**Kick-off: self-cleaning globe litter box**

A chain of pet shops wants a self-cleaning cat litter box of the turning-globe kind under its own label. Its customers are out all day and don't want to scoop. We plan 30,000 a year. The chain reopens the price every spring, so we need bought parts that several suppliers can offer. Works cost, with tooling spread over three years, must stay under €95.

**Use**
- One cat of up to 8.2 kg, on 4.5 kg of clumping litter (0.85 kg/L, grains up to 4 mm).
- Clumps of 20 to 60 mm must leave; the clean litter stays.
- A cleaning cycle takes at most 90 s.
- The waste store holds at least 7 L and carries 60 N. The owner empties it without lifting the box.
- The step into the globe is at most 340 mm above the floor. The opening is at least 240 mm wide and 200 mm high.

**Place**
- It stands on 600 x 600 mm of floor, at most 750 mm high, and weighs at most 13 kg without litter.
- Indoors, with dust, urine and ammonia. Whatever the litter touches must come out without tools and go under a shower.
- Supply: a bought 12 V, 24 W adapter with a 5.5 x 2.1 mm plug.

**Safety**
- IEC 60335-1 applies.
- The globe must never turn with a cat inside.
- A hand or paw 20 mm thick in the path of the waste must stop it.
- Opened for cleaning, it must be dead, whatever the software does.

**Our shop**
We mould plastics and assemble by hand with screwdrivers. The largest press closes with 1,000 t, and we have no plastic welding.

The designer's answer:

**What the cat and the litter ask**

The litter fills 4.5 / 0.85 = 5.3 L. If it sticks to the floor until it stands level with the axis, 0.18 m out, it asks 4.5 x 9.81 x 0.18 = 7.9 N m. That sizes the drive.

The cat sizes the supports. Its 80 N lands on the sill, about 205 mm in front of the globe's middle. The globe never turns with the cat inside, so the two cases don't add.

**Getting clumps out and keeping litter in**

A rake in the bed would put its drive among urine and dust. I let the globe sort by turning. It turns 200° anticlockwise, seen from the front. The litter runs through a sieve into a pocket, while the clumps slide over the pocket's wall to a port. The globe then runs back to 50° past home, which levels the bed, and returns.

The sieve's holes are 22 x 9 mm: grains pass and a 20 mm clump doesn't. Two cheeks narrow the clumps' path to 96 mm, inside a port 128 mm long and 140 mm round the globe. At the dump the whole port lies over the chute, which is 183 x 162 mm inside its sleeve.

The floor is a soft TPE liner with a 275 g steel washer in it. Upside down, the washer pulls the floor out of shape, so that clumps peel off.

**Carrying a globe with a cat on its edge**

A bearing at the back alone would see 80 N x 0.417 m = 33 N m from a cat on the sill, through a plastic wall. So the globe lies on four rollers, 75 mm in front of and behind its middle and 40° either side of the bottom. The port passes between the two tracks.

With the cat on the sill, the load reaches beyond the front rollers and the back wants to rise by about 20 N. A hub in an upright bracket holds it down, under a hinged clamp. Each front roller then takes about 180 N / (2 cos 40°) = 120 N. Moulded acetal on 5 mm pins carries that standing still, at about 18 MPa on an ABS track that yields near 40, and turns at only 18 rpm under far less; ball bearings would add cost and catch dust.

The hub has a second job. Running back at the current limit, the teeth push the globe sideways with about 106 N. The rollers resist only 80 N x tan 40° = 67 N before it climbs them. The eye therefore leaves 0.4 mm at the sides and above, but 1.5 mm below, so that the rollers alone carry the weight.

**Turning it with one cheap motor**

Driving through the rollers fails. At a friction of 0.3, one side's 52 N gives 16 N, or 3.6 N m. I put a ring of 180 teeth, module 2, on the globe's back, with an 18-tooth pinion.

- **Needed:** 7.9 N m for litter and 0.6 N m for the washer. With the pocket wall off centre I estimate 9 N m, plus 0.8 N m for a friction of 0.2 on the roller pins, still to be tested.
- **Given:** 1.2 N m x 10 x 0.9 = 10.8 N m rated. The current limit allows 18 N m.
- **Speed:** 12 rpm / 10 = 7.2° a second. The 500° of travel takes 69 s.
- **Teeth:** 18 N m / 0.18 m = 100 N, about 12 MPa in the nylon pinion.

The motor is a 5840 worm gearmotor, a type that several makers sell; only its cross-drilled shaft is special. The worm holds the globe under a cat, so there is no brake. Two magnets and two Hall switches mark home and a point 10° before the dump; timing does the rest. An encoder would cost more and sort no better.

**Legs, and a drawer between them**

A closed plinth would need about 1.65 m of wall, 150 mm high and 3.5 mm thick: 0.9 kg of ABS. Four hollow legs weigh about half of that and come from one mould. They also leave the front open, so the drawer slides out on two rails.

The drawer holds a little over 8 L to its rim. Shut, its step carries 60 N at about 2 MPa, a twentieth of ABS's yield. Above each leg lies a 50 kg bar load cell. With a cat on the sill, a front foot takes about 85 N. The unit's weight keeps it from tipping, although the sill overhangs the front feet by 52 mm: the cat's 80 N x 0.052 m = 4 N m stands against 109 N x 0.15 m = 16 N m, even without litter.

**A shell that opens for the shower**

A barrel can't leave a mould in one piece, and we can't weld. The globe is two ABS shells, split at the largest diameter, lapped with a foam seal and held by four clips. It carries no wires. The owner presses two latches, lifts the hood, opens the clamp and lifts the globe out. The bracket follows at a push of its button.

The chute is part of the base and would have to be wiped in place. A loose sleeve of clear PC therefore lines it, stands on two ledges of the lower base and lifts out after the globe. Its corners are cut down where the rollers' gutters drain into the chute. It costs one more mould.

**Materials and presses**

ABS shrinks about 0.5 %, PP about 1.5 %. The globe turns 3 mm from its cradle, so the scatter of PP on 459 mm is too much there. Shells, base and hood are ABS. PP serves for the sieve, pocket wall and frames.

At 30,000 a year every moulded piece earns a mould. The upper base is the largest: about 0.19 m² at 35 MPa asks 700 t, within our press. The shells' walls are 3.5 mm and drafted, and the gear and pinion are drafted against each other so that the teeth bear across their width. The cell plates are stamped and the two clear panes die-cut.

**Keeping hands and paws out**

Two reed contacts, at hood and drawer, lie in series and gate the motor bridge in hardware. Added weight on the load cells stops the globe.

The port closes against the chute's left edge on the way back. Eight infrared beams cross just below, each to its own receiver. Two shared receivers would cost less, but the beams would run together to points 56 mm apart, and a hand between or beside those wouldn't be seen. Now they lie 14 mm apart all the way across and 15 mm from the port's ends. With beams 3 mm wide, a hand of 14 + 3 = 17 mm already covers one. If a beam misses, the current limit holds the drive's force at the rim to 18 / 0.23 = 78 N.

**Wiring, assembly and service**

The harness lies between the base shells and runs round the chute in forks. The leads of the panel and the hood's contact have loops, so the upper base can stand beside the lower while they are plugged in. The boards need a varnish against ammonia, which isn't in the model yet.

Load cells, leg sockets, rails, drive and boards go into the lower base; rollers, panel and panes into the upper. Eight screws from below join them. The legs, bracket, sleeve, finished globe, hood and drawer follow.

**Check against the brief**

- Floor and height: met, 520 x 508 x 660 mm.
- Mass: met, 11.1 kg.
- Cat of 8.2 kg: the rollers bear their 120 N, as shown above, and a front load cell takes 85 N of its 490 N; the sill, the entry ring's barbs and repeated jumps are to be tested.
- Litter: the liner holds 6.7 L, but the pocket only 5.3 L at its worst angle. That only equals the 5.3 L asked, so it isn't shown: looser litter or an overfilled globe will spill clean litter into the waste. The pocket wall must be moved to enlarge the pocket.
- Clumps of 20 to 60 mm: the openings suit; sliding and peeling are to be tested.
- Cycle: met, 69 s.
- Waste store: met, over 8 L to the rim and about 7 L, if it lies level, when the level sensor reports full; 60 N met with the drawer shut. Pulled far out, it needs the owner's hand under it.
- Emptying without lifting the box: met.
- Step: met, 301 mm. Opening: met, 266 mm wide and 232 mm high under the lip.
- Cleaning without tools: partly missed. Globe, bracket, drawer and the chute's sleeve come out by hand, but grains that stray round the globe end in the rollers' gutters, which are part of the base and have to be wiped in place. How much strays there is to be tested. This stays open: the gutters need inserts that lift out, or the chain must agree to wiping, which it hasn't done yet. The sleeve's two ledges have to be wiped too before it goes back: a 4 mm grain under it would lift it against the globe, which turns only 3 mm away.
- Supply: met; the motor is limited to 0.64 A at 12 V, and with 3.3 V x 0.5 A for the boards that makes about 9.3 W of 24 W.
- Dead when opened: met for the motor, in hardware; the boards keep their supply, so the contacts must switch that off too, unless the chain takes a dead motor as enough, which it has yet to say.
- Hand of 20 mm: the beams are close enough all the way across, as 17 mm covers one; the stop itself is to be tested, and the beams and the level sensor through the sleeve.
- Thin fingers: missed. One can still slip between beams, so before release the base must also get a contact strip along the chute's left edge, which a finger presses through a soft lip on the sleeve and which stops the globe before the finger meets the hard edge behind. The strip's travel, its seal against urine and the lip's hold on the sleeve have to be worked out, and the stop is to be tested, also with the sleeve left out. The model doesn't have the strip and the lip yet.
- No turning with a cat inside: to be tested, above all with kittens.
- Ammonia and IEC 60335-1: to be tested, above all the clear PC of the chute's sleeve and panes, which ammonia attacks and can cloud in front of the beams. If it does, they must change to a clear plastic that resists it, such as PMMA.
- €95: not costed; moulds and bought parts must be priced before release, and several makers asked for the motor's special shaft. Moulded rollers, a common type of worm motor without brake or encoder, and one mould for all legs serve it.

Other trade-offs: there are 108 screws to drive by hand. The visor clears the globe by an estimated 2 mm, and play and scatter can take most of that; the tolerances have to be added up, and the visor raised if they leave too little. The gasket seals the drawer's rim, but the chute stays open to the cradle, so some smell can escape round the globe.

design.py (build123d, millimetres) builds the pieces and their assembly, and ends with product, the parts list, where each made piece names the folder of its shop programs. Its other words: bodies: what moves as one, the first standing still; joins: how the copies of a body hold; joints: a tree, each at 0 in the pose drawn; after: joints that move first; holds_by: the pair that keeps a setting, or hand, or load; stops: copies that meet at the end of a range; couples: gears, screws, belts and cables; cables: drawn only; order: each copy with the way it comes from, and how far; show: about six seconds of the product at work; comes_out: pulls right out; limbs: a latch, tab or flap that bends as part of its piece; carries: the load of its use; yearly: how many are made in a year; spec: the ratings, loads, sizes and flows of such a product; drives: what moves each axis; tools: tool points with their payload. Part 1 of 3:

FILE: design.py
"""Self-cleaning globe litter box on four legs."""

from functools import cache
from math import acos, asin, copysign, cos, degrees, hypot, pi, radians, sin, sqrt, tan

from build123d import *


WALL, RIB, DRAFT = 3.5, 2.0, 0.6
UP, DOWN, FORWARD, BACK = (0, 0, 1), (0, 0, -1), (0, -1, 0), (0, 1, 0)
SIDES = (1, -1)
PILOT = {2.2: 1.75, 2.9: 2.3, 3.5: 2.8, 4.2: 3.3}  # holes for ISO 7049 thread-forming screws
BOSS = {2.2: 5.0, 2.9: 6.4, 3.5: 7.6, 4.2: 9.0}
BOARD = 1.6

# Globe: a barrel about y. Angles count from +x, anticlockwise as seen from the front.
AXIS_Z = 412
GLOBE_R, SEAM_SLOPE = 229.5, 1.5
SHOULDER_R, SHOULDER_CENTRE = 193, (35, 55)
FACE_Y, FACE_R, FACE_SLOPE, FACE_FILLET = -196, 153, 3, 10
BACK_Y, BACK_FILLET = 164, 10
LAP, SEAL_T, SEAL_SQUEEZE, SEAL_ANGLES = 5, 2, 0.6, (114, 391)
PORT, PORT_ANGLE = (140, 128), 74  # at the dump both its edges lie over the chute
KEY_ANGLES, LUG_ANGLES = (35, 110), (45, 135, 225, 315)
LUG_R, LUG_LONG, LUG_WIDE, LUG_BEAD = 233.5, 13, 22, 0.8
ENTRY_R, COLLAR_R, COLLAR_Y, NECK_R = 145.5, 155, -205, 148.3
BARB_ANGLES, BARB_SPAN, BARB_HIGH = (41, 139, 221, 319), 14, 1.6
SILL_Z, LIP_R, LIP_ANGLES = -111, 121, (94, 191)
APRON_Z = SILL_Z - 3  # the shell rises behind the sill and clocks the entry ring
LINER_Z, LINER_WALL, LINER_BEAD, LINER_SQUEEZE, BEAD_SQUEEZE = -132, 1.6, (3.6, 5), 0.3, 0.6  # the liner holds 6.7 L
FRAME_Z, FRAME_HIGH = LINER_Z - LINER_BEAD[1], 13
FENCE_T, FENCE_DRAFT, FENCE_HIGH, FENCE_END_R, LEDGE_WIDE = 1.4, 0.5, 9, 189, 7
WEIGHT_D, WEIGHT_BORE, WEIGHT_T, WEIGHT_Z = 92, 33, 6, -219  # ISO 7093 washer for M30
SIEVE_X, SIEVE_TOP, SIEVE_SKEW, SIEVE_LEAN, SIEVE_WALL, SIEVE_SLOT = -173.5, 17, 17, 8, 2.5, 5
MESH_HOLE, MESH_PITCH, MESH_ROWS, MESH_FIELD = (22, 9), (34, 13), 10, (188, 176)
SIEVE_WEBS, SIEVE_RIB_ROW, SIEVE_STOPS, EDGE_GAP = (-37, 31, 99), 5.5, [(-207, -150, 13, 16), (-200, -112, -95, 10)], 0.8
TABS_X, TAB_WIDE, TAB_HIGH, TAB_BACK = (-95, 48, 140), 14, 14, 7
POCKET_X, POCKET_LEAN, POCKET_SCREWS = -20, 52, [(-27, 97), (-27, 145)]  # the pocket holds 5.3 L or more all through the dump
FUNNEL_HALF, FUNNEL_FRONT, FRONT_CHEEK, REAR_CHEEK, FACET_END = 48, -122, (32, 28), 50, (153, 120)

# Drive
MODULE, RING_TEETH, PINION_TEETH, BACKLASH, TOOTH_ROOT = 2, 180, 18, 0.3, 1.4
RING_Y, RING_WIDE, RING_BORE_R, RING_WEB, RING_BOLT_R = 182, 14, 174.6, (5, 8), 169.6
RING_BOLT_ANGLES = range(30, 390, 60)
DUMP, LEVEL = 200, -50
HALL_ANGLE, MAGNET, MAGNET_SKIN = -52, (10, 5), 1.5
MAGNET_ANGLES = (HALL_ANGLE, HALL_ANGLE - DUMP + 10)  # south pole to the back for home, north pole for the dump
PINION_ANGLE, PINION_Y, PINION_WIDE = -70, 183, 16
CENTRES = MODULE * (RING_TEETH + PINION_TEETH) / 2
PINION_X, PINION_Z = CENTRES * cos(radians(PINION_ANGLE)), AXIS_Z + CENTRES * sin(radians(PINION_ANGLE))
MOTOR_Y, SHAFT_D, SHAFT_FLAT, SHAFT_LONG = 199, 8, 7, 25
SHAFT_IN = SHAFT_LONG - (MOTOR_Y - PINION_Y)
DRIVE_PIN, DRIVE_PIN_Z = (3, 20), 2  # ISO 2338 m6, shut in by the pinion
GEARBOX_HOLES = [(x, z) for x in (-9, 31) for z in (-14, 14)]  # face of a 5840 worm gearbox, M4
MOUNT_WALL, MOUNT_FOOT, MOUNT_Z = 3, 3.4, 166
MOUNT_SCREWS = [(x, y) for x in (38, 100) for y in (177, 188)]
HALL_AT, HALL_SIZE, HALL_HOLES = (104, 267), (20, 34), [(-5.5, -12), (5.5, -12)]

# Bearings of the globe
TRACK_R, ROLLER_Y = 227.7, 75
ROLLER_D, ROLLER_WIDE, TREAD_WIDE, ROLLER_SPREAD, PIN_D, PIN_LONG, PIN_SCREW_Y = 30, 18, 14, 40, 5, 30, 18.2
GUTTER_X, GUTTER_SLOPE, GUTTER_CLEAR = (76, 174), 25, 5
ROLLER_R = TRACK_R + ROLLER_D / 2
ROLLER_Z = AXIS_Z - ROLLER_R * cos(radians(ROLLER_SPREAD))
ROLLERS = [(sx * ROLLER_R * sin(radians(ROLLER_SPREAD)), sy * ROLLER_Y, ROLLER_Z) for sy in (-1, 1) for sx in SIDES]
HUB_Y, HUB_BOLT_R, HUB_BORE, JOURNAL_D, THRUST_D = 174, 44, 66, 56, 68
HUB_BOLT_ANGLES, JOURNAL_PLAY = range(45, 405, 90), 0.4  # the hub takes the thrust, and keeps the pinion from pushing the ring gear up or aside
EYE_DROP = 1.1  # the bracket's half of the eye lies lower, so that the rollers alone carry the globe
BRACKET_Y, BRACKET_DEEP, BRACKET_HALF, TONGUE_HALF, SOCKET_Z, END_PLAY = 223, 22, 45, 35, 218, 0.5
JOURNAL = (BRACKET_Y - BRACKET_DEEP - END_PLAY - HUB_Y, BRACKET_Y + END_PLAY - HUB_Y)
TONGUE_FOOT, TONGUE_HIGH, TONGUE_TAPER = TONGUE_HALF - 0.2, 50, 0.01
CRUSH_X, CRUSH_HIGH, CRUSH_TIGHT, CRUSH_WIDE, CRUSH_LEAD = (33.5, 25), (44, 39), 0.02, 1.5, 4
SIDE_CRUSH_Y, SIDE_CRUSH_HIGH = BRACKET_Y - 2.5, 43  # in line with the bracket's back wall
CLAMP_PIN_X, CLAMP_LUG = -51, 6
RELEASE_SCREWS, RELEASE_BUTTON, RELEASE_BARB, RELEASE_LEAF = [(0, -104), (0, -92)], -134, -182, (3, 6.5)

# Base: rows of (z, half width, reach to the front, reach to the rear)
BAND_Z, SEAM_Z, FLOOR_Z = 211, 400, 151
FULL_FRONT, FULL_REAR = 3, 2.6
UPPER_ROWS = [(211, 256, 223, 285), (255, 255, 222, 281), (300, 254, 221, 276), (345, 253, 220, 270), (380, 252, 219, 263), (402, 249, 216, 255), (435, 243, 210, 242)]
LOWER_ROWS = [(151, 230, 197, 259), (158, 237.5, 204.5, 266.5), (168, 244.5, 211.5, 273.5), (181, 250.5, 217.5, 279.5), (196, 254.3, 221.3, 283.3), (211, 256, 223, 285)]
# The shoulder where the wall rolls in to the globe: (bearing from the front, height, length of the roll, the point that it runs to)
SHOULDER_ROWS = [(-22, 240, 11, -72, -183, 245), (0, 233, 11, 0, -191, 238), (22, 240, 11, 72, -183, 245), (36, 261, 13, 120, -166, 258), (45, 285, 15, 152, -151, 276),
                 (52, 310, 20, 178, -139, 301), (57, 338, 24, 200, -126, 331), (61, 367, 24, 214, -115, 362), (66, 399, 22, 226, -92, 399), (72, 424, 16, 226, -66, 427),
                 (82, 434, 14, 222, -28, 436), (94, 430, 18, 222, 16, 438), (106, 408, 30, 216, 62, 428), (116, 396, 36, 205, 100, 424), (126, 398, 34, 188, 136, 426),
                 (140, 426, 18, 150, 180, 436), (180, 434, 14, 0, 215, 436)]
BEARINGS = [0, 8, 16, 23, 30, 35, 40, 44, 48, 51, 54, 57, 60, 63, 66, 69, 73, 78, 84, 91, 99, 108, 118, 128, 138, 148, 158, 169, 180]
GLOBE_GAP = 3
CRADLE_R, WELL_R, WELL_Y, EYE_R, EYE_Y = 238, 188, 186, 150, 191
BASE_LAP = 4
CHUTE, CHUTE_R, CHUTE_DRAFT, CHUTE_SEAL, CHUTE_SQUEEZE = (189, 168), 20, 2, (5, 3), 1
CHUTE_Z = FLOOR_Z + WALL + CHUTE_SEAL[1] - CHUTE_SQUEEZE
SLEEVE_PLAY, SLEEVE_WALL, SLEEVE_LEDGE = 0.5, 2.3, (100, 4)
BASE_SCREWS = [(s * x, y, z, deep) for s in SIDES for x, y, z, deep in ((88, -135, 192, 19), (150, 8, 200, 22), (88, 140, 194, 19), (62, 242, 240, 22))]
GRIP_AT, GRIP_SIZE, GRIP_DEEP = (196, 8), (28, 72), 18
JACK_AT, JACK_WALL = (-20, 279.5, 194), 2.5
MAIN_AT, MAIN_SIZE = (-26, 182, 164), (100, 68)
MAIN_HOLES, BUZZER = [(x, y) for x in (-45, 45) for y in (-29.5, 29.5)], (-32, 26)
BEAM_X, BEAM_Z, BEAM_SIZE, BEAM_HOLES = 117.5, 173.5, (110, 33), [(-28, 0.5), (28, 0.5)]
EMITTERS, RECEIVERS = [(x, 9.5) for x in range(-49, 50, 14)], [(x, -8.5) for x in range(-49, 50, 14)]  # the beams slope, to pass under the globe's latches
LEVEL_EYES, FULL_Z = [(-42, 8.5), (42, 8.5)], 135  # an emitter and a receiver, whose sights cross under the drawer's rim
LED_ROOM, RECEIVER_ROOM, LENS_OFF, APERTURE = (6, 4), (10, 9), 1, 3
MASK_FRONT, MASK_WALL, MASK_FOOT_Z, MASK_EAR, MASK_SCREWS = 17, 1.8, 164, 2.8, [(116, -63), (116, 63)]
PANE_SIZE, PANE_T, PANE_LAND = (114, 34), 2, (4, 2.5)
LANE_X, LANE_Z, LANE_FORKS = 138, 174, (-22, 50)
REED, REED_FLANGE, REED_MAGNET = (6.4, 19), (8, 0.8), (6, 3)
HOOD_REED, DRAWER_REED, HOOD_MAGNET_Z = (-240, -58), (62, 205), SEAM_Z + 2
HOOD_REED_Z = SEAM_Z - 1  # its flange is sunk into the rim that the hood stands on

# Hood: rows of (y, radius at the side, radius at the top); the y of the arch's rows counts from its edge
ARCH_ROWS = [(0, 228, 226), (3, 235, 231), (8, 242, 235), (18, 247, 238.5), (37, 247, 241)]
HOOD_ROWS = [(-30, 248.5, 243), (0, 249, 243.5), (40, 248, 242), (72, 243.5, 236.5), (110, 232, 227), (150, 216, 213), (175, 204, 203), (189, 193, 193), (197, 176, 176), (205, EYE_R, EYE_R)]
ARCH_Y, ARCH_LEAN, VISOR, VISOR_DROP = -92, 16, 18, 9
VISOR_RELIEF, VISOR_RUNOUT = 1.5, 0.1  # the visor's underside rises inward with the globe; the run-out is a share of the outline
CROWN, CROWN_HIGH, CROWN_FLANK = (95, 74), 4.5, 0.18
HOOD_ANGLES = [2, 8, 15, 22, 29, 36, 43, 50, 56, 60.5, 64, 67, 70, 73, 76.5, 80.5, 85, 90]
HOOD_STEPS = [0, 0.008, 0.018, 0.03, 0.045, 0.06, 0.08, *(0.1 + 0.8 * k / 28 for k in range(29)), 0.93, 0.96, 1]
HOOD_PEG = (210, 150)
LATCH_Z, SURROUND, SURROUND_X, SURROUND_WALL, SURROUND_RIM = 445, (88, 40, 16), 260, 3, 1.2
SURROUND_BLEND = [(5.5, -1.2), (3.2, 0.3), (1.6, 1.9), (0.7, 4.5)]  # rows of (wider than the rim, above the dome)
LATCH_SCREW, TONGUE_X, LATCH_WIDE, LATCH_WALL, LATCH_BAR = (229.5, 48, 472), 243.6, 64, 2.2, (3.2, 6)
CATCH, CATCH_WIDE, LATCH_TRAVEL, LATCH_PLAY = 2, 40, 2.9, 0.6

# Panel: x along the base, y up, z out
PANEL_TURN = 20
PANEL = Plane((164, -201, 248), x_dir=(cos(radians(PANEL_TURN)), sin(radians(PANEL_TURN)), 0), z_dir=(sin(radians(PANEL_TURN)), -cos(radians(PANEL_TURN)), 0))
LIGHTS, LIGHT_D = [(-79, -19), (-60, -17), (-41, -12), (-22, -6)], 4.4
KEYS, KEY_D, WINDOW_D = [(23, 13), (23, -16)], 13, 21
GUIDE_Z, GUIDE_WALL, GUIDE_EAR, PANEL_BOARD_Z = -19, 2, 2.2, -25
PANEL_OUTLINE = [(-85, -32), (34, -32), (34, 21), (9, 21), (-15, 9), (-50, -5), (-85, -13)]
BAFFLE_D, BAFFLE_SQUEEZE, WINDOW_WALL, APPROACH_Y, APPROACH_LED = 16.8, 0.3, 1.6, (-5, 1.5), (5.2, 3.6)  # emitter and receiver
PANEL_HOLES = [(-69, -27), (7, -26), (9, 15.5)]
PANEL_EARS = [(-60, -33.5, -38, 27), (41, 12.5, -32, 22)]  # the last size is the depth of the screw hole

# Legs: (x, y of the foot, bearing of the splay)
FOOT_X, FOOT_FRONT, FOOT_REAR, SPLAY = 192.5, -152.5, 168.5, 19.5
FEET = [(FOOT_X, FOOT_FRONT, -45), (-FOOT_X, FOOT_FRONT, -135), (FOOT_X, FOOT_REAR, 45), (-FOOT_X, FOOT_REAR, 135)]
LEG_R, LEG_TAPER, LEG_TOP, LEG_WALL, PAD_D, PAD_T = 29, 1.8, 141, 3, 46, 1.5
LEG_BOSS_Z = LEG_TOP + 2
LEG_WELL, LEG_WELL_D, LEG_WELL_X, PLUG_Z = 135, 18, 8, 116
CELL_Z, CELL_X, CELL_SIZE, CELL_HOLES = 161, -69, (12.7, 80), (-7.5, 7.5, 47.5, 62.5)  # 80 mm bar cell
CELL_THREADS, CELL_STOP, SADDLE_HIGH, SADDLE_FLOOR = [(4, 0.7), (4, 0.7), (5, 0.8), (5, 0.8)], 1, 3.5, 4
PLATE_HALF, PLATE_R, PLATE_T, PLATE_HOLES = [(44, 37), (30, 73)], 4, 3, [(-34, 44), (-20, 66), (34, 44), (20, 66)]
PLATE_OUTLINE = PLATE_HALF + [(-x, y) for x, y in PLATE_HALF[::-1]]
PLATE_CELL_HOLE, PLATE_SCREW_HOLE = 5.3, 3.9

DRAWER_TOP, DRAWER_STEP, DRAWER_LIP, DRAWER_LIP_R, DRAWER_BOTTOM, DRAWER_WALL = 149.5, 103, 97, 2, 11, 3
RIM = (113.5, -172, 208, 36, 85)  # half width, front, rear, front radius, rear radius
TUB = (87, -141, 195, 26, 60)
BAG_FRAME_HIGH, BAG_ROOM, BAG_PINCH = 16, 1.2, 0.15
GASKET_INSET, GASKET_WIDE, GASKET_DEEP, GASKET_LIP, GASKET_SQUEEZE = 7.5, 6, 4, 1, 0.8
RAIL_Y, RAIL_LONG, RAIL_X, RAIL_WALL = 8, 216, 114.3, 3
RAIL_SCREW_X, RAIL_SCREWS = 125, (-58, 0, 58)

# Plugs on the boards (JST VH, XH, PH and ZH)
MAIN_PLUGS = {"supply": (6, 28), "motor": (31, 28), "hall": (45, 12), "receiver": (45, -10), "panel": (-1, -29), "emitter": (-18, 29),
              "cell 1": (32, -29), "cell 2": (-33, -29), "cell 3": (19, -29), "cell 4": (-21, -29), "hood": (-6, 29), "drawer": (37, -3)}
PANEL_PLUG, BEAM_PLUG, HALL_PLUG = (-36, -25), (17, 0), (0, -1)


# ---------------------------------------------------------------- plain shapes

def at(point, way=UP):
    """A place whose z points along way."""
    return Plane(point, x_dir=(0, 1, 0) if way[0] else (1, 0, 0), z_dir=way).location


def polar(r, angle, y=0, z=0):
    return Vector(r * cos(radians(angle)), y, z + r * sin(radians(angle)))


def peg(d, length, draft=DRAFT):
    """A pin on z = 0 that narrows by its draft, or widens if that is negative."""
    return Solid.make_cone(d / 2, d / 2 - length * tan(radians(draft)), length) if draft else Solid.make_cylinder(d / 2, length)


def boss(screw, length):
    """A screw boss, from its tip to its root."""
    return peg(BOSS[screw], length, -DRAFT)


def pilot(screw, depth):
    """A cored hole that has the pilot size at half its depth."""
    return peg(PILOT[screw] + depth * tan(radians(DRAFT)), depth)


def slab(x, y, length, r=0.0, draft=DRAFT):
    """A block on z = 0 with round corners, drafted like a peg."""
    lost = length * tan(radians(draft))
    with BuildPart() as block:
        with BuildSketch(Plane.XY.offset(length if draft < 0 else 0)):
            more = max(-lost, 0)
            RectangleRounded(x + 2 * more, y + 2 * more, r + more) if r else Rectangle(x + 2 * more, y + 2 * more)
        extrude(amount=-length if draft < 0 else length, taper=abs(draft))
    return block.part


def turned(points, axis=Axis.Z):
    """A body of revolution from its (radius, height) outline."""
    with BuildPart() as body:
        with BuildSketch(Plane.XZ if axis == Axis.Z else Plane.XY):
            with BuildLine():
                Polyline(*points, close=True)
            make_face()
        revolve(axis=axis)
    return body.part


def outline(points):
    face = Face(Wire.make_polygon([Vector(p) for p in points]))
    return face if face.normal_at().Z > 0 else -face


def between(rows, x):
    """The sizes at x, on smooth curves through the rows."""
    k = max(i for i in range(len(rows) - 1) if i == 0 or rows[i][0] <= x)
    a, b = rows[k], rows[k + 1]
    step = b[0] - a[0]
    t = (x - a[0]) / step

    def rate(i, j):
        p, q = rows[max(i - 1, 0)], rows[min(i + 1, len(rows) - 1)]
        return step * (q[j] - p[j]) / (q[0] - p[0])

    return [(1 - t) ** 2 * ((1 + 2 * t) * a[j] + t * rate(k, j)) + t * t * ((3 - 2 * t) * b[j] + (t - 1) * rate(k + 1, j)) for j in range(1, len(a))]


# ---------------------------------------------------------------- outer bodies

ROUND = [-a for a in BEARINGS[:0:-1]] + BEARINGS[:-1]


def on_plan(bearing, z, half, front, rear, inset=0.0):
    """A point on the rounded square of the base."""
    s, c = sin(radians(bearing)), cos(radians(bearing))
    reach, full = (front, FULL_FRONT) if c > 0 else (rear, FULL_REAR)
    r = (abs(s / (half - inset)) ** full + abs(c / (reach - inset)) ** full) ** (-1 / full)
    return Vector(r * s, -r * c, z)


def hoop(points):
    return Wire([Edge.make_spline(points, periodic=True, parameters=ROUND + [180])])


def plan(z, half, front, rear, inset=0.0):
    return hoop([on_plan(a, z, half, front, rear, inset) for a in ROUND])


def band(z0, z1, inset0, inset1):
    """A short prism on the outline of the seam between the base shells."""
    return Solid.make_loft([plan(z, *UPPER_ROWS[0][1:], inset) for z, inset in ((z0, inset0), (z1, inset1))], ruled=True)


@cache
def upper_body(inset=0.0):
    """Wall, rolled shoulder and the slope that runs in under the globe."""
    rings = [[] for _ in range(15)]
    for bearing in ROUND:
        def wall(z, bearing=bearing):
            return on_plan(bearing, z, *between(UPPER_ROWS, z))

        top, roll, x, y, z = between(SHOULDER_ROWS, abs(bearing))
        corner = wall(top)
        way = (Vector(copysign(x, bearing), y, z) - corner).normalized()
        line = [wall(BAND_Z + (top - roll - BAND_Z) * k / 5) for k in range(6)]
        line += [line[5] * (1 - t) ** 2 + corner * 2 * t * (1 - t) + (corner + way * 13) * t * t for t in (0.2, 0.4, 0.6, 0.8, 1)]
        for ring, point in zip(rings, line + [corner + way * run for run in (25, 37, 49, 61)]):
            ring.append(point)
    hoops = []
    for j, ring in enumerate(rings):
        before, after = rings[j if j in (0, 10) else j - 1], rings[j if j in (5, 14) else j + 1]
        points = [p - (ring[(i + 1) % len(ring)] - ring[i - 1]).cross(after[i] - before[i]).normalized() * inset for i, p in enumerate(ring)]
        hoops.append(hoop(points if j else [Vector(p.X, p.Y, BAND_Z) for p in points]))
    skins = [Shell.make_loft(hoops[:6]), Shell.make_loft(hoops[5:11]), Shell.make_loft(hoops[10:]), Shell.make_loft([hoops[-1], Vertex(0, 0, 450)], ruled=True)]
    return Solid(Shell([Face(hoops[0]), *(face for skin in skins for face in skin.faces())]))


@cache
def lower_body(inset=0.0):
    """The tray, up to the seam; its room runs on past the lap."""
    top, hoops = BAND_Z + 2 * BASE_LAP * bool(inset), []
    for k in range(9):
        z = FLOOR_Z + inset + (top - FLOOR_Z - inset) * (k / 8) ** 1.2
        slope = between(LOWER_ROWS, z + 0.5)[0] - between(LOWER_ROWS, z - 0.5)[0]
        hoops.append(plan(z, *between(LOWER_ROWS, z), inset * hypot(1, slope)))
    return Solid.make_loft(hoops)


def shoulder(angle, side, grow):
    r = SHOULDER_R + grow
    return SHOULDER_CENTRE[0] + r * cos(radians(angle)), side * (SHOULDER_CENTRE[1] + r * sin(radians(angle)))


def half_section(side, grow=0.0):
    """The globe's outline (r, y) from the seam to the front (-1) or back (1), grown by grow."""
    with BuildSketch() as section:
        with BuildLine():
            flat, slope = (BACK_Y + grow, 0) if side > 0 else (grow - FACE_Y, FACE_SLOPE)
            end = degrees(asin((flat - slope - SHOULDER_CENTRE[1]) / (SHOULDER_R + grow)))
            cap = [(0, side * flat), (FACE_R, side * flat)][:2 if slope else 1]
            ThreePointArc(*(shoulder(a, side, grow) for a in (SEAM_SLOPE, 20, end)))
            Polyline(shoulder(SEAM_SLOPE, side, grow), (GLOBE_R + grow, 0), (0, 0), *cap, shoulder(end, side, grow))
        make_face()
        fillet(section.vertices().sort_by_distance((*shoulder(end, side, grow), 0))[0], max((BACK_FILLET if side > 0 else FACE_FILLET) + grow, 1))
    return section.sketch


@cache
def barrel(grow=0.0):
    with BuildPart() as body:
        with BuildSketch():
            add([half_section(side, grow) for side in SIDES])
        revolve(axis=Axis.Y)
    return body.part


@cache
def cradle(grow=0.0):
    """The room that the base leaves for the globe: bowl, groove for the latches, well for the ring gear, and the eye at the back."""
    gap = GLOBE_GAP + grow
    end = degrees(acos((WELL_R + grow - SHOULDER_CENTRE[0]) / (SHOULDER_R + gap)))
    with BuildPart() as room:
        with BuildSketch(Plane.XY.offset(AXIS_Z)):
            with BuildLine():
                ThreePointArc(*(shoulder(a, -1, gap) for a in (5, 30, 55)))
                Polyline(shoulder(5, -1, gap), (CRADLE_R + grow, -14), (CRADLE_R + grow, 14), shoulder(5, 1, gap))
                ThreePointArc(*(shoulder(a, 1, gap) for a in (5, 20, end)))
                Polyline(shoulder(end, 1, gap), (WELL_R + grow, WELL_Y + grow), (EYE_R + grow, EYE_Y + grow), (EYE_R + 16 + grow, 300), (0, 300),
                         (0, shoulder(55, -1, gap)[1]), shoulder(55, -1, gap))
            make_face()
        revolve(axis=Axis((0, 0, AXIS_Z), BACK))
    return room.part


def hood_line(angle, inset=0.0):
    """The hood's outline (r, y) from the arch to the back, at that angle round the globe."""
    s = sin(radians(angle))
    visor = s ** 24
    edge = ARCH_Y - ARCH_LEAN * s * s - VISOR * visor
    arch = [(side + (top - side) * s ** 1.5 - VISOR_DROP * visor * (1 - k / 4), edge + y) for k, (y, side, top) in enumerate(ARCH_ROWS)]
    curve = Edge.make_spline(arch + [(side + (top - side) * s ** 1.5, y) for y, side, top in HOOD_ROWS])
    relief = VISOR_RELIEF * visor * inset / WALL / curve.length
    points = []
    for p in (curve @ (u + relief * max(1 - u / VISOR_RUNOUT, 0)) for u in HOOD_STEPS):
        inside = 1 - (abs(p.X * cos(radians(angle)) / CROWN[0]) ** 3 + abs(p.Y / CROWN[1]) ** 3) ** (1 / 3)
        t = min(max(inside / CROWN_FLANK, 0), 1)
        points.append(Vector(p.X + CROWN_HIGH * t * t * (3 - 2 * t), p.Y))
    ways = [(points[min(k + 1, len(points) - 1)] - points[max(k - 1, 0)]).normalized() for k in range(len(points))]
    ways[0], ways[-1] = Vector(0, 1 / ways[0].X), Vector(0, 1 / ways[-1].X)
    return [p + (Vector(0, way.Y) if k in (0, len(points) - 1) else Vector(-way.Y, way.X)) * inset for k, (p, way) in enumerate(zip(points, ways))]


def hood_wires(section):
    """Sets section(angle, place) round the globe; under the axis the sides run on straight, with draft."""
    angles = HOOD_ANGLES + [180 - a for a in HOOD_ANGLES[-2::-1]]
    wires = [section(a, lambda p, a=a: polar(p.X, a, p.Y, AXIS_Z)) for a in angles]
    feet = [section(angles[0], lambda p, s=s: Vector(s * (p.X + 0.7), p.Y, SEAM_Z - 5)) for s in SIDES]
    return [feet[0], *wires, feet[1]]


# ---------------------------------------------------------------- base

def chute(grow=0.0, bottom=CHUTE_Z, high=56):
    return at((0, 0, bottom)) * slab(CHUTE[0] + 2 * grow, CHUTE[1] + 2 * grow, high, CHUTE_R + grow, -CHUTE_DRAFT)


def floor_opening():
    return chute(0.5, FLOOR_Z - 1, WALL + 2)


def socket(grow=0.0):
    return at((0, BRACKET_Y - BRACKET_DEEP / 2, SOCKET_Z - grow)) * slab(2 * TONGUE_HALF + 0.3 + 2 * grow, BRACKET_DEEP + 0.3 + 2 * grow, 56, 1 + grow, -DRAFT)


def crush_ribs():
    """Six ribs in the socket hold the bracket upright: two in front, two behind and one on each flank. Each has a lead-in."""
    with BuildPart() as ribs:
        for x, high, y, out in zip(CRUSH_X, CRUSH_HIGH, (BRACKET_Y - BRACKET_DEEP, BRACKET_Y), (-1, 1)):
            crest = y - out * CRUSH_TIGHT
            with BuildSketch(Plane.YZ.offset(x), Plane.YZ.offset(-x)):
                add(outline([(crest, SOCKET_Z - 1), (crest, SOCKET_Z + high - CRUSH_LEAD), (y + out, SOCKET_Z + high), (y + out, SOCKET_Z - 1)]))
            extrude(amount=CRUSH_WIDE / 2, both=True)
        crest = TONGUE_FOOT - (SIDE_CRUSH_Y - BRACKET_Y + BRACKET_DEEP) * tan(radians(DRAFT)) - CRUSH_TIGHT
        flank = [(crest + z * TONGUE_TAPER, z) for z in (-1, SIDE_CRUSH_HIGH - CRUSH_LEAD)] + [(TONGUE_HALF + 1, z) for z in (SIDE_CRUSH_HIGH, -1)]
        with BuildSketch(Plane.XZ.offset(-SIDE_CRUSH_Y)):
            add([outline([(s * x, SOCKET_Z + z) for x, z in flank]) for s in SIDES])
        extrude(amount=CRUSH_WIDE / 2, both=True)
    return ribs.solids()


def roller_pockets(grow=0.0):
    """A gutter under each roller, which drains into the chute, and ledges level with the top of its pin."""
    (near, far), foot, slope = GUTTER_X, CHUTE_Z + 4, radians(GUTTER_SLOPE)
    wide = ROLLER_WIDE + 0.8 - 2 * (ROLLER_Z - foot) * tan(radians(DRAFT))
    with BuildPart() as gutter:
        add(at(((near + far) / 2, 0, foot)) * slab(far - near + 2 * grow, wide + 2 * grow, 107, 2 + grow, -DRAFT))
        split(bisect_by=Plane((ROLLERS[0][0], 0, ROLLER_Z), z_dir=(-sin(slope), 0, cos(slope))).offset(-ROLLER_D / 2 - GUTTER_CLEAR - grow))
    ledge = at((0, 0, PIN_D / 2 - grow)) * slab(12 + 2 * grow, 2 * PIN_SCREW_Y + 12 + 2 * grow, 36, 5 + grow, -DRAFT)
    return [Pos(0, y, 0) * Rot(0, 0, 180 * (x < 0)) * gutter.part for x, y, _ in ROLLERS] + [Pos(place) * ledge for place in ROLLERS]


PANE = Plane((CHUTE[0] / 2 + WALL - PANE_T, 0, CHUTE_Z), x_dir=BACK, z_dir=(cos(radians(CHUTE_DRAFT)), 0, -sin(radians(CHUTE_DRAFT))))


def pane_windows():
    """A window in each side of the chute, and the rebate that its pane is bonded into."""
    half, high = PANE_SIZE[0] / 2, PANE_SIZE[1]
    with BuildPart() as window:
        for x, y, deep in ((half + 0.2, high + 0.2, PANE_T + 1), (half - PANE_LAND[0], high - PANE_LAND[1], -WALL)):
            with BuildSketch(PANE):
                add(outline([(-x, y), (x, y), (x + 0.4, -2), (-x - 0.4, -2)]))
            extrude(amount=deep)
    return [window.part, Rot(0, 0, 180) * window.part]


def reed_hole(place, z):
    """A recessed reed contact is sealed into it with silicone."""
    return at((*place, z)) * peg(REED[0] + 0.2, WALL + 2, 0)


def latch_notches(grow=0.0):
    """A slot for each latch's tongue, whose inner edge ends its travel; the middle opens into the cradle."""
    inner, outer = TONGUE_X - LATCH_WALL - LATCH_TRAVEL, TONGUE_X + LATCH_PLAY
    slot = Pos((inner + outer) / 2, 0, 0) * slab(outer - inner + 2 * grow, LATCH_WIDE + 1 + 2 * grow, 20, 1, -DRAFT)
    notch = Pos(0, 0, SEAM_Z - 14) * (slot + Pos(inner - 4.5, 0, 0) * slab(12 + 2 * grow, CATCH_WIDE + 1 + 2 * grow, 20, 1, -DRAFT))
    return [notch, Rot(0, 0, 180) * notch]


def pinion_window(grow=0.0):
    return at((PINION_X, PINION_Y - PINION_WIDE / 2, PINION_Z - 22)) * slab(45 + 2 * grow, PINION_WIDE + 4 + 2 * grow, 50, 2, -DRAFT)


def panel_holes():
    """The lights, the window and the keys; each hole ends just inside the wall."""
    spots = [(p, LIGHT_D) for p in LIGHTS] + [((0, 0), WINDOW_D)] + [(p, KEY_D) for p in KEYS]
    return [PANEL.location * at((*p, GUIDE_Z + 1)) * peg(d + 0.3, 40, 0) for p, d in spots]


def panel_ears():
    return [(PANEL.from_local_coords((x, y, z)), deep) for x, y, z, deep in PANEL_EARS]


@cache
def upper_room():
    """The space under the upper base, between its wall and the cradle."""
    with BuildPart() as room:
        add(upper_body(WALL))
        split(bisect_by=Plane.XY.offset(SEAM_Z - WALL), keep=Keep.BOTTOM)
        add(cradle(WALL), mode=Mode.SUBTRACT)
    return room.part


def pin_seats():
    """Half-round seats for the ISO 2338 pins, open to the ledges."""
    with BuildPart() as seat:
        with BuildSketch(Plane.XZ):
            with Locations((0, 2.05)):
                SlotCenterToCenter(4, PIN_D + 0.1, rotation=90)
        extrude(amount=PIN_LONG / 2 + 0.2, both=True)
    return [Pos(place) * seat.part for place in ROLLERS]


def pin_screws():
    return [Vector(place) + (0, s * PIN_SCREW_Y, PIN_D / 2) for place in ROLLERS for s in SIDES]


def make_upper_base():
    belly = cradle(WALL).split(Plane.XY.offset(BAND_Z + BASE_LAP + 2), Keep.BOTTOM)
    with BuildPart() as base:
        add(upper_body())
        split(bisect_by=Plane.XY.offset(SEAM_Z), keep=Keep.BOTTOM)
        add(band(BAND_Z - 1, BAND_Z + BASE_LAP + 0.3, 1.6, 1.8), mode=Mode.SUBTRACT)
        add(upper_room(), mode=Mode.SUBTRACT)
        add(belly)
        add([chute(WALL), socket(2.5), *roller_pockets(2.5), *(Pos(place) * at((0, 0, -PIN_D / 2 - 2.5)) * slab(PIN_D + 5, 2 * PIN_SCREW_Y, 7, 0, -DRAFT) for place in ROLLERS),
             *(at(top - (0, 0, 12.5)) * boss(3.5, 11.5) for top in pin_screws()), *(at((x, y, z)) * boss(3.5, deep + 9) for x, y, z, deep in BASE_SCREWS),
             *((at(tip) * boss(2.9, deep + 20)) & upper_body(WALL / 2) for tip, deep in panel_ears()),
             *(at((s * HOOD_PEG[0], HOOD_PEG[1], SEAM_Z - 1)) * peg(4.5, 6, 8) for s in SIDES)])
        add(cradle(), mode=Mode.SUBTRACT)
        add([chute(0, CHUTE_Z - 1), socket(), *roller_pockets(), pinion_window(), *latch_notches(), *panel_holes()], mode=Mode.SUBTRACT)
        add(crush_ribs())
        add([*pin_seats(), *(at(top, DOWN) * pilot(3.5, 10.5) for top in pin_screws()), *pane_windows(), reed_hole(HOOD_REED, SEAM_Z - WALL - 1),
             at((*HOOD_REED, HOOD_REED_Z)) * peg(REED_FLANGE[0] + 0.4, WALL, -DRAFT),
             at((0, BRACKET_Y + 2.5, AXIS_Z + RELEASE_BARB - 0.05), DOWN) * slab(18, 6, 18, 0, -DRAFT),  # the edge that the release catches under
             *(at((x, y, z)) * pilot(3.5, deep) for x, y, z, deep in BASE_SCREWS), *(at(tip) * pilot(2.9, deep) for tip, deep in panel_ears())], mode=Mode.SUBTRACT)
    return base.part


def stance(foot):
    """A leg's frame on the floor: x points out along its splay."""
    return Location((foot[0], foot[1], 0), (0, 0, foot[2]))


LEAN = Rot(0, -SPLAY, 0)


def leg_top(foot, z=LEG_BOSS_Z):
    return stance(foot) * Pos(-LEG_BOSS_Z * tan(radians(SPLAY)), 0, z)


def cell_place(foot):
    """The load cell's frame: y runs along the splay, from the leg to the end that the base holds, so that the foot's load bends the bar and doesn't twist it."""
    return stance(foot) * Location((CELL_X, 0, CELL_Z), (0, 0, -90))


def leg_openings():
    """Each keeps 2 mm from the leaning socket."""
    rims = ((LEG_BOSS_Z, -0.4, 34.8, 33), (LEG_BOSS_Z + 8, -2, 36.7, 33.3))
    with BuildPart() as opening:
        for z, x, long, wide in rims:
            with BuildSketch(Plane((x, 0, z))):
                Ellipse(long, wide)
        loft()
    return [leg_top(foot, 0) * opening.part for foot in FEET]


def leg_bosses(inset=0.0):
    """The shallow cones under the base that the legs meet."""
    cones = []
    for foot in FEET:
        centre = leg_top(foot, 0).position
        rims = ((LEG_BOSS_Z + inset, 37.5 - inset * 0.6, 0), (FLOOR_Z + 1.5 + inset, 45 - inset * 0.6, copysign(2.5, centre.X)))
        cones.append(Solid.make_loft([Wire.make_circle(r, Plane((centre.X + shift, centre.Y, z))) for z, r, shift in rims], ruled=True))
    return cones


def hollows(grow=0.0):
    """What is sunk into the underside: screw wells and hand grips."""
    start = FLOOR_Z + (1 if grow else -1)
    wells = [at((x, y, z - 3 + (3 if grow > 2 else grow)), DOWN) * peg(8.5 + 2 * grow, z - 3 + (3 if grow > 2 else grow) - start, -1) for x, y, z, _ in BASE_SCREWS]
    top = FLOOR_Z + GRIP_DEEP + grow
    grips = [at((s * GRIP_AT[0], GRIP_AT[1], top), DOWN) * slab(GRIP_SIZE[0] + 2 * grow, GRIP_SIZE[1] + 2 * grow, top - start, 10 + grow, -3) for s in SIDES]
    return wells + grips


def tub_plan(sizes, inset=0.0):
    half, front, rear, front_r, rear_r = sizes
    with BuildSketch() as shape:
        with Locations((0, (front + rear) / 2)):
            Rectangle(2 * (half - inset), rear - front - 2 * inset)
        fillet(shape.vertices().group_by(Axis.Y)[0], front_r - inset)
        fillet(shape.vertices().group_by(Axis.Y)[-1], rear_r - inset)
    return shape.sketch


def tub(sizes, top, bottom, inset=0.0, draft=1.0):
    """A prism on one of the drawer's outlines, narrowing from top to bottom."""
    with BuildPart() as prism:
        extrude(Pos(0, 0, top) * tub_plan(sizes, inset), amount=bottom - top, taper=draft)
    return prism.part


def gasket_track(wide, z0, z1):
    """A ring along the drawer's rim, from z0 to z1."""
    with BuildPart() as ring:
        with BuildSketch(Plane.XY.offset(z0)):
            add(tub_plan(RIM, GASKET_INSET - wide / 2))
            add(tub_plan(RIM, GASKET_INSET + wide / 2), mode=Mode.SUBTRACT)
        extrude(amount=z1 - z0)
    return ring.part


def jack_recess():
    return at(JACK_AT, BACK) * slab(17, 15, 12, 4, -3)


def jack_hole():
    """For an M8 x 1 panel socket."""
    return at(Vector(JACK_AT) + (0, 1, 0), FORWARD) * peg(8.2, JACK_WALL + 2, 0)


def rail_screws():
    return [(s * RAIL_SCREW_X, RAIL_Y + y) for s in SIDES for y in RAIL_SCREWS]


def floor_bosses():
    """(x, y, top, screw) of the bosses that carry the motor mount, the main board and the masks."""
    return ([(x, y, MOUNT_Z, 3.5) for x, y in MOUNT_SCREWS] + [(MAIN_AT[0] + x, MAIN_AT[1] + y, MAIN_AT[2], 2.9) for x, y in MAIN_HOLES]
            + [(s * x, y, MASK_FOOT_Z, 2.9) for s in SIDES for x, y in MASK_SCREWS])


def plate_screws():
    return [cell_place(foot) * at((x, y, CELL_SIZE[0]), DOWN) for foot in FEET for x, y in PLATE_HOLES]


def cell_ribs(foot):
    """They tie the bosses of a cell plate to the wall."""
    floor = LEG_BOSS_Z - CELL_Z
    ribs = [at((x, y + 25, floor)) * slab(RIB + 0.5, 50, 9 - floor) for x, y in PLATE_HOLES]
    ribs += [at((x + copysign(31, x), y, floor)) * slab(62, RIB + 0.5, 8 - floor) for x, y in PLATE_HOLES[::2]]
    return [cell_place(foot) * rib for rib in ribs]


def make_lower_base():
    floor = FLOOR_Z + WALL
    with BuildPart() as base:
        add([lower_body(), band(BAND_Z - 1, BAND_Z + BASE_LAP, 1.8, 2.0), *leg_bosses()])
        add([lower_body(WALL), *leg_bosses(WALL)], mode=Mode.SUBTRACT)
        with BuildPart():  # ribs across the floor and under the motor, the bosses of the cell plates, and the seat of the socket
            with Locations(*(at((0, y, floor - 1)) for y in (-108, 112))):
                add(slab(2 * RIM[0] - 12, RIB + 0.4, 13))
            add([*(rib for foot in FEET for rib in cell_ribs(foot)), *(place * boss(3.5, 28) for place in plate_screws())])
            add([place * peg(PILOT[3.5], 24) for place in plate_screws()], mode=Mode.SUBTRACT)
            with Locations(*(at((x, y, floor - 1)) for x, y in MOUNT_SCREWS[1::2])):
                add(slab(RIB + 0.4, 80, MOUNT_Z - floor))
            with Locations(at((JACK_AT[0], JACK_AT[1] - JACK_WALL + 4.15, JACK_AT[2] + 10), DOWN)):
                add(slab(22, 8, 26, 0, -DRAFT))
            add(lower_body(WALL / 2) + leg_bosses(WALL / 2), mode=Mode.INTERSECT)
        add([gasket_track(GASKET_WIDE + 5, floor - 1, FLOOR_Z + GASKET_DEEP + 3), *hollows(2.5)])
        add([at((x, y, top), DOWN) * boss(screw, top - floor + 1) for x, y, top, screw in floor_bosses()])
        with Locations(*(at((x, y, FLOOR_Z + 13), DOWN) for x, y in rail_screws())):
            add(boss(3.5, 11))
        with Locations(*(at((s * LANE_X + t * 4.2, y, floor - 1)) for s in SIDES for t in SIDES for y in LANE_FORKS)):  # forks that hold the harness
            add(slab(3, 8, LANE_Z + 18 - floor, 1))
        add([gasket_track(GASKET_WIDE, FLOOR_Z - 1, FLOOR_Z + GASKET_DEEP), floor_opening(), jack_recess(), *hollows(), *leg_openings()], mode=Mode.SUBTRACT)
        with Locations(*(at((0, s * (CHUTE[1] / 2 - 0.3), FLOOR_Z)) for s in SIDES)):  # ledges that the chute's sleeve stands on
            add(slab(*SLEEVE_LEDGE, WALL))
        with BuildSketch(Plane((MAIN_AT[0] + BUZZER[0], MAIN_AT[1] + BUZZER[1] + 2, FLOOR_Z - 1))):  # sound slots under the buzzer
            with GridLocations(4, 0, 3, 1):
                SlotOverall(9, 2.4, rotation=90)
        extrude(amount=WALL + 2, mode=Mode.SUBTRACT)
        add([at((x, y, top), DOWN) * pilot(screw, top - floor + 0.5) for x, y, top, screw in floor_bosses()], mode=Mode.SUBTRACT)
        add([at((x, y, FLOOR_Z)) * pilot(3.5, 11) for x, y in rail_screws()] + [at((x, y, z - 4)) * peg(3.9, 5, 0) for x, y, z, _ in BASE_SCREWS], mode=Mode.SUBTRACT)
        add([*(place * pilot(3.5, 12) for place in plate_screws()), jack_hole(), reed_hole(DRAWER_REED, FLOOR_Z - 1)], mode=Mode.SUBTRACT)
    return base.part


def make_chute_seal():
    """It lies round the floor's opening, and the chute's rim squeezes it."""
    wide, high = CHUTE_SEAL
    with BuildPart() as seal:
        with BuildSketch(Plane.XY.offset(FLOOR_Z + WALL)):
            for grow, mode in ((0.7 + wide, Mode.ADD), (0.7, Mode.SUBTRACT)):
                RectangleRounded(CHUTE[0] + 2 * grow, CHUTE[1] + 2 * grow, CHUTE_R + grow, mode=mode)
        extrude(amount=high)
    return seal.part


def make_chute_sleeve():
    """It stands loose in the chute and lifts out for the shower. Its top follows the cradle, and its corners are cut down for the gutters."""
    foot = FLOOR_Z + WALL
    with BuildPart() as sleeve:
        add(chute(-SLEEVE_PLAY, foot))
        add([chute(-SLEEVE_PLAY - SLEEVE_WALL, foot - 1, 60), cradle(), *roller_pockets(2.5)[:4]], mode=Mode.SUBTRACT)
    return sleeve.part


def make_cell_plate():
    """The base hangs from it, on the fixed end of a load cell."""
    with BuildPart() as plate:
        with BuildSketch() as blank:
            add(outline(PLATE_OUTLINE))
            fillet(blank.vertices(), PLATE_R)
            with Locations(*((0, y) for y in CELL_HOLES[2:])):
                Circle(PLATE_CELL_HOLE / 2, mode=Mode.SUBTRACT)
            with Locations(*PLATE_HOLES):
                Circle(PLATE_SCREW_HOLE / 2, mode=Mode.SUBTRACT)
        extrude(amount=PLATE_T)
    return plate.part


# ---------------------------------------------------------------- hood

def surround_window():
    long, high, r = (size - 2 * SURROUND_WALL for size in (*SURROUND[:2], SURROUND[2] + SURROUND_WALL))
    return at((SURROUND_X - 24, 0, LATCH_Z), (1, 0, 0)) * slab(long - 0.6, high - 0.6, 30, r, -1)


def surround_body():
    """The collar round a latch, with a foot that blends into the dome."""
    with BuildSketch() as shape:
        RectangleRounded(*SURROUND)
    rim, dome = shape.wire(), [(p.Y, p.X) for p in hood_line(degrees(asin((LATCH_Z - AXIS_Z) / GLOBE_R)))]

    def ring(more, lift=0.0, x=None):
        spots = [rim @ (k / 40) + (rim % (k / 40)).cross(Vector(UP)) * more for k in range(40)]
        points = [(x or sqrt(between(dome, abs(p.X))[0] ** 2 - (LATCH_Z + p.Y - AXIS_Z) ** 2) + lift, p.X, LATCH_Z + p.Y) for p in spots]
        return Wire([Edge.make_spline(points, periodic=True, parameters=list(range(41)))])

    root, blend, top = ring(SURROUND_BLEND[0][0], x=SURROUND_X - 28), [ring(*row) for row in SURROUND_BLEND], ring(0, x=SURROUND_X)
    skins = [Shell.make_loft([root, blend[0]]), Shell.make_loft(blend), Shell.make_loft([blend[-1], top])]
    return Solid(Shell([Face(root), *(face for skin in skins for face in skin.faces()), Face(top)]))


def make_hood():
    def wall(angle, place):
        outer, inner = ([place(p) for p in hood_line(angle, inset)] for inset in (0, WALL))
        return Wire([Edge.make_spline(outer, parameters=HOOD_STEPS), Edge.make_line(outer[-1], inner[-1]),
                     Edge.make_spline(inner[::-1], parameters=[1 - u for u in HOOD_STEPS[::-1]]), Edge.make_line(inner[0], outer[0])])

    x, y, z = LATCH_SCREW
    with BuildPart() as surround:
        add(surround_body())
        add(at((0, 80, AXIS_Z), FORWARD) * peg(2 * 245.5, 160, 0), mode=Mode.SUBTRACT)
    with BuildPart() as bosses:  # they carry the latch, and are tied to the dome
        with Locations(*((x, s * y, z) for s in SIDES)):
            add([boss(2.9, 34), Pos(6, 0, 1) * slab(12, 2.4, 30, 0, -DRAFT)])
        add(at((0, 80, AXIS_Z), FORWARD) * peg(2 * 244, 160, 0), mode=Mode.INTERSECT)
    with BuildPart() as holder:  # a slit tube for the interlock's magnet
        add(at((*HOOD_REED, HOOD_MAGNET_Z)) * peg(REED_MAGNET[0] + 3, 75, -DRAFT))
        add(at((0, 80, AXIS_Z), FORWARD) * peg(2 * 244.8, 160, 0), mode=Mode.INTERSECT)
        with Locations((*HOOD_REED, HOOD_MAGNET_Z)):
            add([peg(REED_MAGNET[0] + 0.1, REED_MAGNET[1], 0), peg(REED_MAGNET[0] - 0.6, 80), Pos(4, 0, 0) * slab(8, 4, 80)], mode=Mode.SUBTRACT)
    with BuildPart() as hood:
        add(Solid.make_loft(hood_wires(wall)))
        split(bisect_by=Plane.XY.offset(SEAM_Z))
        add(holder.part)
        with PolarLocations(0, 2):
            add([surround.part, bosses.part])
        with PolarLocations(0, 2):
            add([surround_window(), *(at((x, s * y, z)) * pilot(2.9, 18) for s in SIDES)], mode=Mode.SUBTRACT)
        fillet([edge for edge in hood.edges() if abs(edge.center().X) > SURROUND_X - 0.01], SURROUND_RIM)
    return hood.part


def latch_arm(reach):
    """The inner face of the latch's arm, and all within reach outside it."""
    inner = [(LATCH_SCREW[0] + 2.8, LATCH_SCREW[2]), (TONGUE_X - LATCH_WALL, LATCH_Z - 20), (TONGUE_X - LATCH_WALL, SEAM_Z - 10)]
    return inner + [(x + reach, z) for x, z in inner[::-1]]


def latch_hollow():
    """The back of the finger pad."""
    with BuildPart() as hollow:
        add(at((225, 0, LATCH_Z), (1, 0, 0)) * slab(SURROUND[0] - 11.4, SURROUND[1] - 11.4, 30, SURROUND[2] - 6, 1))
        split(bisect_by=Plane((245, 0, LATCH_Z), z_dir=(1, 0, 0.13)), keep=Keep.BOTTOM)
    return hollow.part


def make_hood_latch():
    x, y, z = LATCH_SCREW
    with BuildPart() as latch:
        add(at((225, 0, LATCH_Z), (1, 0, 0)) * slab(SURROUND[0] - 7.4, SURROUND[1] - 7.4, 30, SURROUND[2] - 4, 1))
        split(bisect_by=Plane((247, 0, LATCH_Z), z_dir=(1, 0, 0.13)), keep=Keep.BOTTOM)
        with BuildSketch(Plane.XZ):
            add(outline(latch_arm(30)))
        extrude(amount=y, both=True, mode=Mode.INTERSECT)
        with BuildSketch(Plane.XZ):  # arm and tongue
            add(outline(latch_arm(LATCH_WALL)))
        extrude(amount=LATCH_WIDE / 2, both=True)
        with BuildSketch(Plane.XZ):  # barb
            tip, under = TONGUE_X + LATCH_PLAY + CATCH, SEAM_Z - WALL - 0.3
            add(outline([(TONGUE_X - 1, under), (tip, under), (tip, under - 0.8), (TONGUE_X, SEAM_Z - 10), (TONGUE_X - 1, SEAM_Z - 10)]))
        extrude(amount=CATCH_WIDE / 2, both=True)
        with Locations((x + 3.4, 0, z - LATCH_BAR[1] / 2)):  # torsion bar and ears
            Box(LATCH_BAR[0], 2 * y - 6, LATCH_BAR[1])
        add([at((x + 5, s * y, z), (-1, 0, 0)) * slab(10, 6.1, 8.8) for s in SIDES])
        split(bisect_by=Plane.XY.offset(z), keep=Keep.BOTTOM)
        add([at((x, s * y, z), DOWN) * peg(3.2, 4, 0) for s in SIDES], mode=Mode.SUBTRACT)
        add(latch_hollow(), mode=Mode.SUBTRACT)
    return latch.part


# ---------------------------------------------------------------- globe

def port():
    """The waste port, widest at the seam."""
    wide, long = PORT[0] / 2, PORT[1] / 2
    with BuildPart() as hole:
        with BuildSketch(Plane.XY.offset(GLOBE_R - 40)) as shape:
            add(outline([(wide, 0), (wide - 2, long), (2 - wide, long), (-wide, 0), (2 - wide, -long), (wide - 2, -long)]))
            fillet([v for v in shape.vertices() if abs(v.Y) > 1], 25)
        extrude(amount=50)
    return Rot(0, 90 - PORT_ANGLE, 0) * hole.part


def track(side, grow=0.0):
    """The section of the band that runs on the rollers. It leaves the shell flush, and ends within the tread at either end of the globe's play."""
    r, slope = TRACK_R + grow, tan(radians(DRAFT))
    start, end = -ROLLER_WIDE / 2 - END_PLAY, TREAD_WIDE / 2 - 2 * END_PLAY + grow / 2
    return outline([(x, side * (ROLLER_Y + y)) for x, y in ((r - start * slope, start), (r - end * slope, end), (r - 3, end + 2.5), (r - 3, start))])


def lugs(side):
    """What the globe latches grip: a pad with a bead along its outer edge, between two cheeks."""
    with BuildPart() as lug:
        with BuildSketch():
            add(outline([(r, side * y) for r, y in ((GLOBE_R - 1.2, 0), (LUG_R, 0), (LUG_R - 0.1, LUG_LONG), (LUG_R - 0.7, LUG_LONG + LUG_BEAD),
                                                    (LUG_R - 1.5, LUG_LONG + LUG_BEAD), (LUG_R - 1.5, LUG_LONG), (GLOBE_R - 1.2, LUG_LONG))]))
        extrude(amount=LUG_WIDE / 2, both=True)
        with Locations(*(at((GLOBE_R + 2.1, 0, s * (LUG_WIDE / 2 - 0.7)), (0, side, 0)) for s in SIDES)):
            add(slab(7, 2, LUG_LONG + LUG_BEAD + 1))
        add(at((GLOBE_R + 1.2, 0, 0), (0, side, 0)) * slab(2.2, LUG_WIDE - 4, LUG_LONG - 2), mode=Mode.SUBTRACT)
    return [Rot(0, -a, 0) * lug.part for a in LUG_ANGLES]


SIEVE = Plane((SIEVE_X, 0, SIEVE_TOP), x_dir=(sin(radians(SIEVE_SKEW)), cos(radians(SIEVE_SKEW)), 0), z_dir=(1, -tan(radians(SIEVE_SKEW)), -tan(radians(SIEVE_LEAN))))
RAMP = Plane((SIEVE_X + 1.2, 0, SIEVE_TOP + SIEVE_SLOT), x_dir=SIEVE.x_dir, z_dir=(1, -tan(radians(SIEVE_SKEW)), -tan(radians(POCKET_LEAN))))


def sieve_x(y, z):
    return SIEVE_X + y * tan(radians(SIEVE_SKEW)) + (z - SIEVE_TOP) * tan(radians(SIEVE_LEAN))

def ramp_x(y, z):
    return RAMP.origin.X + y * tan(radians(SIEVE_SKEW)) + (z - RAMP.origin.Z) * tan(radians(POCKET_LEAN))


def vee(x, side):
    """All on one side of a face that stands at x where the shells meet, and leans away into each by its draft."""
    lean = x + side * 300 * tan(radians(FENCE_DRAFT))
    with BuildPart() as room:
        with BuildSketch():
            add(outline([(x, LAP), (lean, LAP + 300), (side * 400, LAP + 300), (side * 400, LAP - 300), (lean, LAP - 300)]))
        extrude(amount=300, both=True)
    return room.part


def under(z):
    """All below such a face, laid level at z."""
    return Rot(0, -90, 0) * vee(z, -1)


@cache
def fence(x, high):
    """A rib round the inside of the globe, with its face toward -x; its back is thinned on the end walls."""
    with BuildPart() as rib:
        add(barrel(-1))
        add([barrel(-WALL - high), vee(x, -1), vee(x + FENCE_T, 1)], mode=Mode.SUBTRACT)
        for y, inward in ((FACE_Y, BACK), (BACK_Y, FORWARD)):
            back = x - abs(y - LAP) * tan(radians(FENCE_DRAFT)) + RIB + 0.4
            add(at((back + 5, y, 0), inward) * slab(10, 2 * sqrt(FENCE_END_R ** 2 - x ** 2), 55, 0, -FENCE_DRAFT), mode=Mode.SUBTRACT)
    return rib.part


def fences(side):
    """A shell's share of the rib that laps the pocket wall's edge, and of the ledge that covers and squeezes the liner's bead."""
    with BuildPart() as ribs:
        add(fence(POCKET_X, FENCE_HIGH))
        split(bisect_by=Plane((0, 0, POCKET_SCREWS[0][1] - 15), z_dir=(0, side * tan(radians(DRAFT)), 1)))
        add(Rot(0, -90, 0) * fence(LINER_Z - BEAD_SQUEEZE, LEDGE_WIDE))
        split(bisect_by=Plane((0, LAP + 0.1 + 0.1 * side, 0), z_dir=(0, side, 0)))
    return ribs.solids()


def make_front_shell():
    inner = GLOBE_R - WALL
    with BuildPart() as shell:
        with BuildSketch():
            add([half_section(-1), track(-1)])
            add([half_section(-1, -WALL), track(-1, -WALL)], mode=Mode.SUBTRACT)
            add(outline([(inner, 0), (inner + 2, 0), (inner + 2, LAP), (inner + 0.1, LAP)]))
        revolve(axis=Axis.Y)
        with BuildPart():  # stops that lap the sieve's front edge
            add([at((x, y, z), BACK) * slab(wide, 3.2, 80) for x, y, z, wide in SIEVE_STOPS])
            split(bisect_by=SIEVE.offset(0.2))
            add(barrel(-1), mode=Mode.INTERSECT)
        add([*lugs(-1), *fences(-1)])
        add(turned([(inner + 1.6, 0), (inner + 1.5, LAP - 0.8), (inner + 1.1, LAP + 0.1), (GLOBE_R, LAP + 0.1), (GLOBE_R, 0)], Axis.Y), mode=Mode.SUBTRACT)  # the tongue and its lead-in
        with BuildPart(mode=Mode.SUBTRACT):  # the entry
            add(at((0, FACE_Y - 1, 0), BACK) * peg(2 * NECK_R - 0.1, WALL + FENCE_HIGH + 2, -1))
            split(bisect_by=Plane((0, FACE_Y, APRON_Z), z_dir=(0, tan(radians(1)), 1)))
        add([port(), *(Rot(0, -a, 0) * at((inner, 0, 0), BACK) * slab(6, 10.4, LAP + 1, 0, -8) for a in KEY_ANGLES)], mode=Mode.SUBTRACT)
    return shell.part


def make_rear_shell():
    inner, web, back, recess = GLOBE_R - WALL, RING_Y - RING_WEB[1], BACK_Y - WALL, LAP + SEAL_T - SEAL_SQUEEZE
    post = RING_Y - MAGNET_SKIN - MAGNET[1] - 0.1
    with BuildPart() as shell:
        with BuildSketch():
            add([half_section(1), track(1)])
            add([half_section(1, -WALL), track(1, -WALL)], mode=Mode.SUBTRACT)
            for r, top in ((RING_BOLT_R + 1.2, web - 0.2), (HUB_BORE / 2 - 0.1, HUB_Y + 4)):  # rib between the gear's bosses, pilot of the hub
                add(outline([(r - 2.4, BACK_Y), (r, BACK_Y), (r - 0.15, top - 0.5), (r - 0.6, top), (r - 2.2, top)]))
        revolve(axis=Axis.Y)
        add(fences(1))
        add(turned([(inner - 0.5, 0), (inner + 2.2, 0), (inner + 1.8, 0.8), (inner + 1.7, recess), (inner - 0.4, recess)], Axis.Y), mode=Mode.SUBTRACT)  # for the tongue and the seal
        add([*lugs(1), *(Rot(0, -a, 0) * at((inner + 1.1, recess + 0.7, 0), FORWARD) * slab(2.2, 10.2, recess + 0.5, 0, 1) for a in KEY_ANGLES)])
        screws = [at(polar(RING_BOLT_R, a, web), FORWARD) for a in RING_BOLT_ANGLES] + [at(polar(HUB_BOLT_R, a, HUB_Y), FORWARD) for a in HUB_BOLT_ANGLES]
        with Locations(*screws):
            add(boss(3.5, web - BACK_Y + 1))
            add(pilot(3.5, 11), mode=Mode.SUBTRACT)
        with Locations(*(at(polar(RING_BOLT_R, a, post), FORWARD) for a in MAGNET_ANGLES)):  # posts that shut the magnets in
            add(peg(9, post - BACK_Y + 0.6, -DRAFT))
            add(peg(5, post - BACK_Y), mode=Mode.SUBTRACT)
        add(at((0, BACK_Y, 0), BACK) * peg(5.8, HUB_Y + 4 - BACK_Y))  # stub of the sprue, inside the hub
        with BuildPart():  # the rib that laps the sieve's rear edge
            middle = (SIEVE_TOP + LINER_Z) / 2
            add(Pos(sieve_x(back, middle) + 1.3, back + 1, middle) * Rot(0, SIEVE_LEAN, 0) * at((0, 0, 0), FORWARD) * slab(2.4, SIEVE_TOP - LINER_Z, 8))
            add(barrel(-1), mode=Mode.INTERSECT)
        add([port(), *(at((x, back, z), BACK) * peg(4.2, WALL, 0) for x, z in POCKET_SCREWS)], mode=Mode.SUBTRACT)
    return shell.part


def make_globe_latch():
    """A C clip with a finger tab: x is the globe's radius, counted from the lugs' top."""
    leg = LUG_LONG + LUG_BEAD + 0.1
    back, under = 1.45, 0.05
    half = [(-4.1, leg + 1.7), (-4.1, leg), (-2.3, LUG_LONG), (-1.55, LUG_LONG), (-1.55, leg), (under, leg)]
    with BuildPart() as latch:
        with BuildSketch():
            add(outline([(back, leg + 7), (under, leg + 7), (under, leg + 1.7), *half, *((x, -y) for x, y in half[::-1]), (back, -leg - 1.7)]))
        extrude(amount=LUG_WIDE / 2 - 2, taper=DRAFT)
        mirror(about=Plane.XY)
    return latch.part
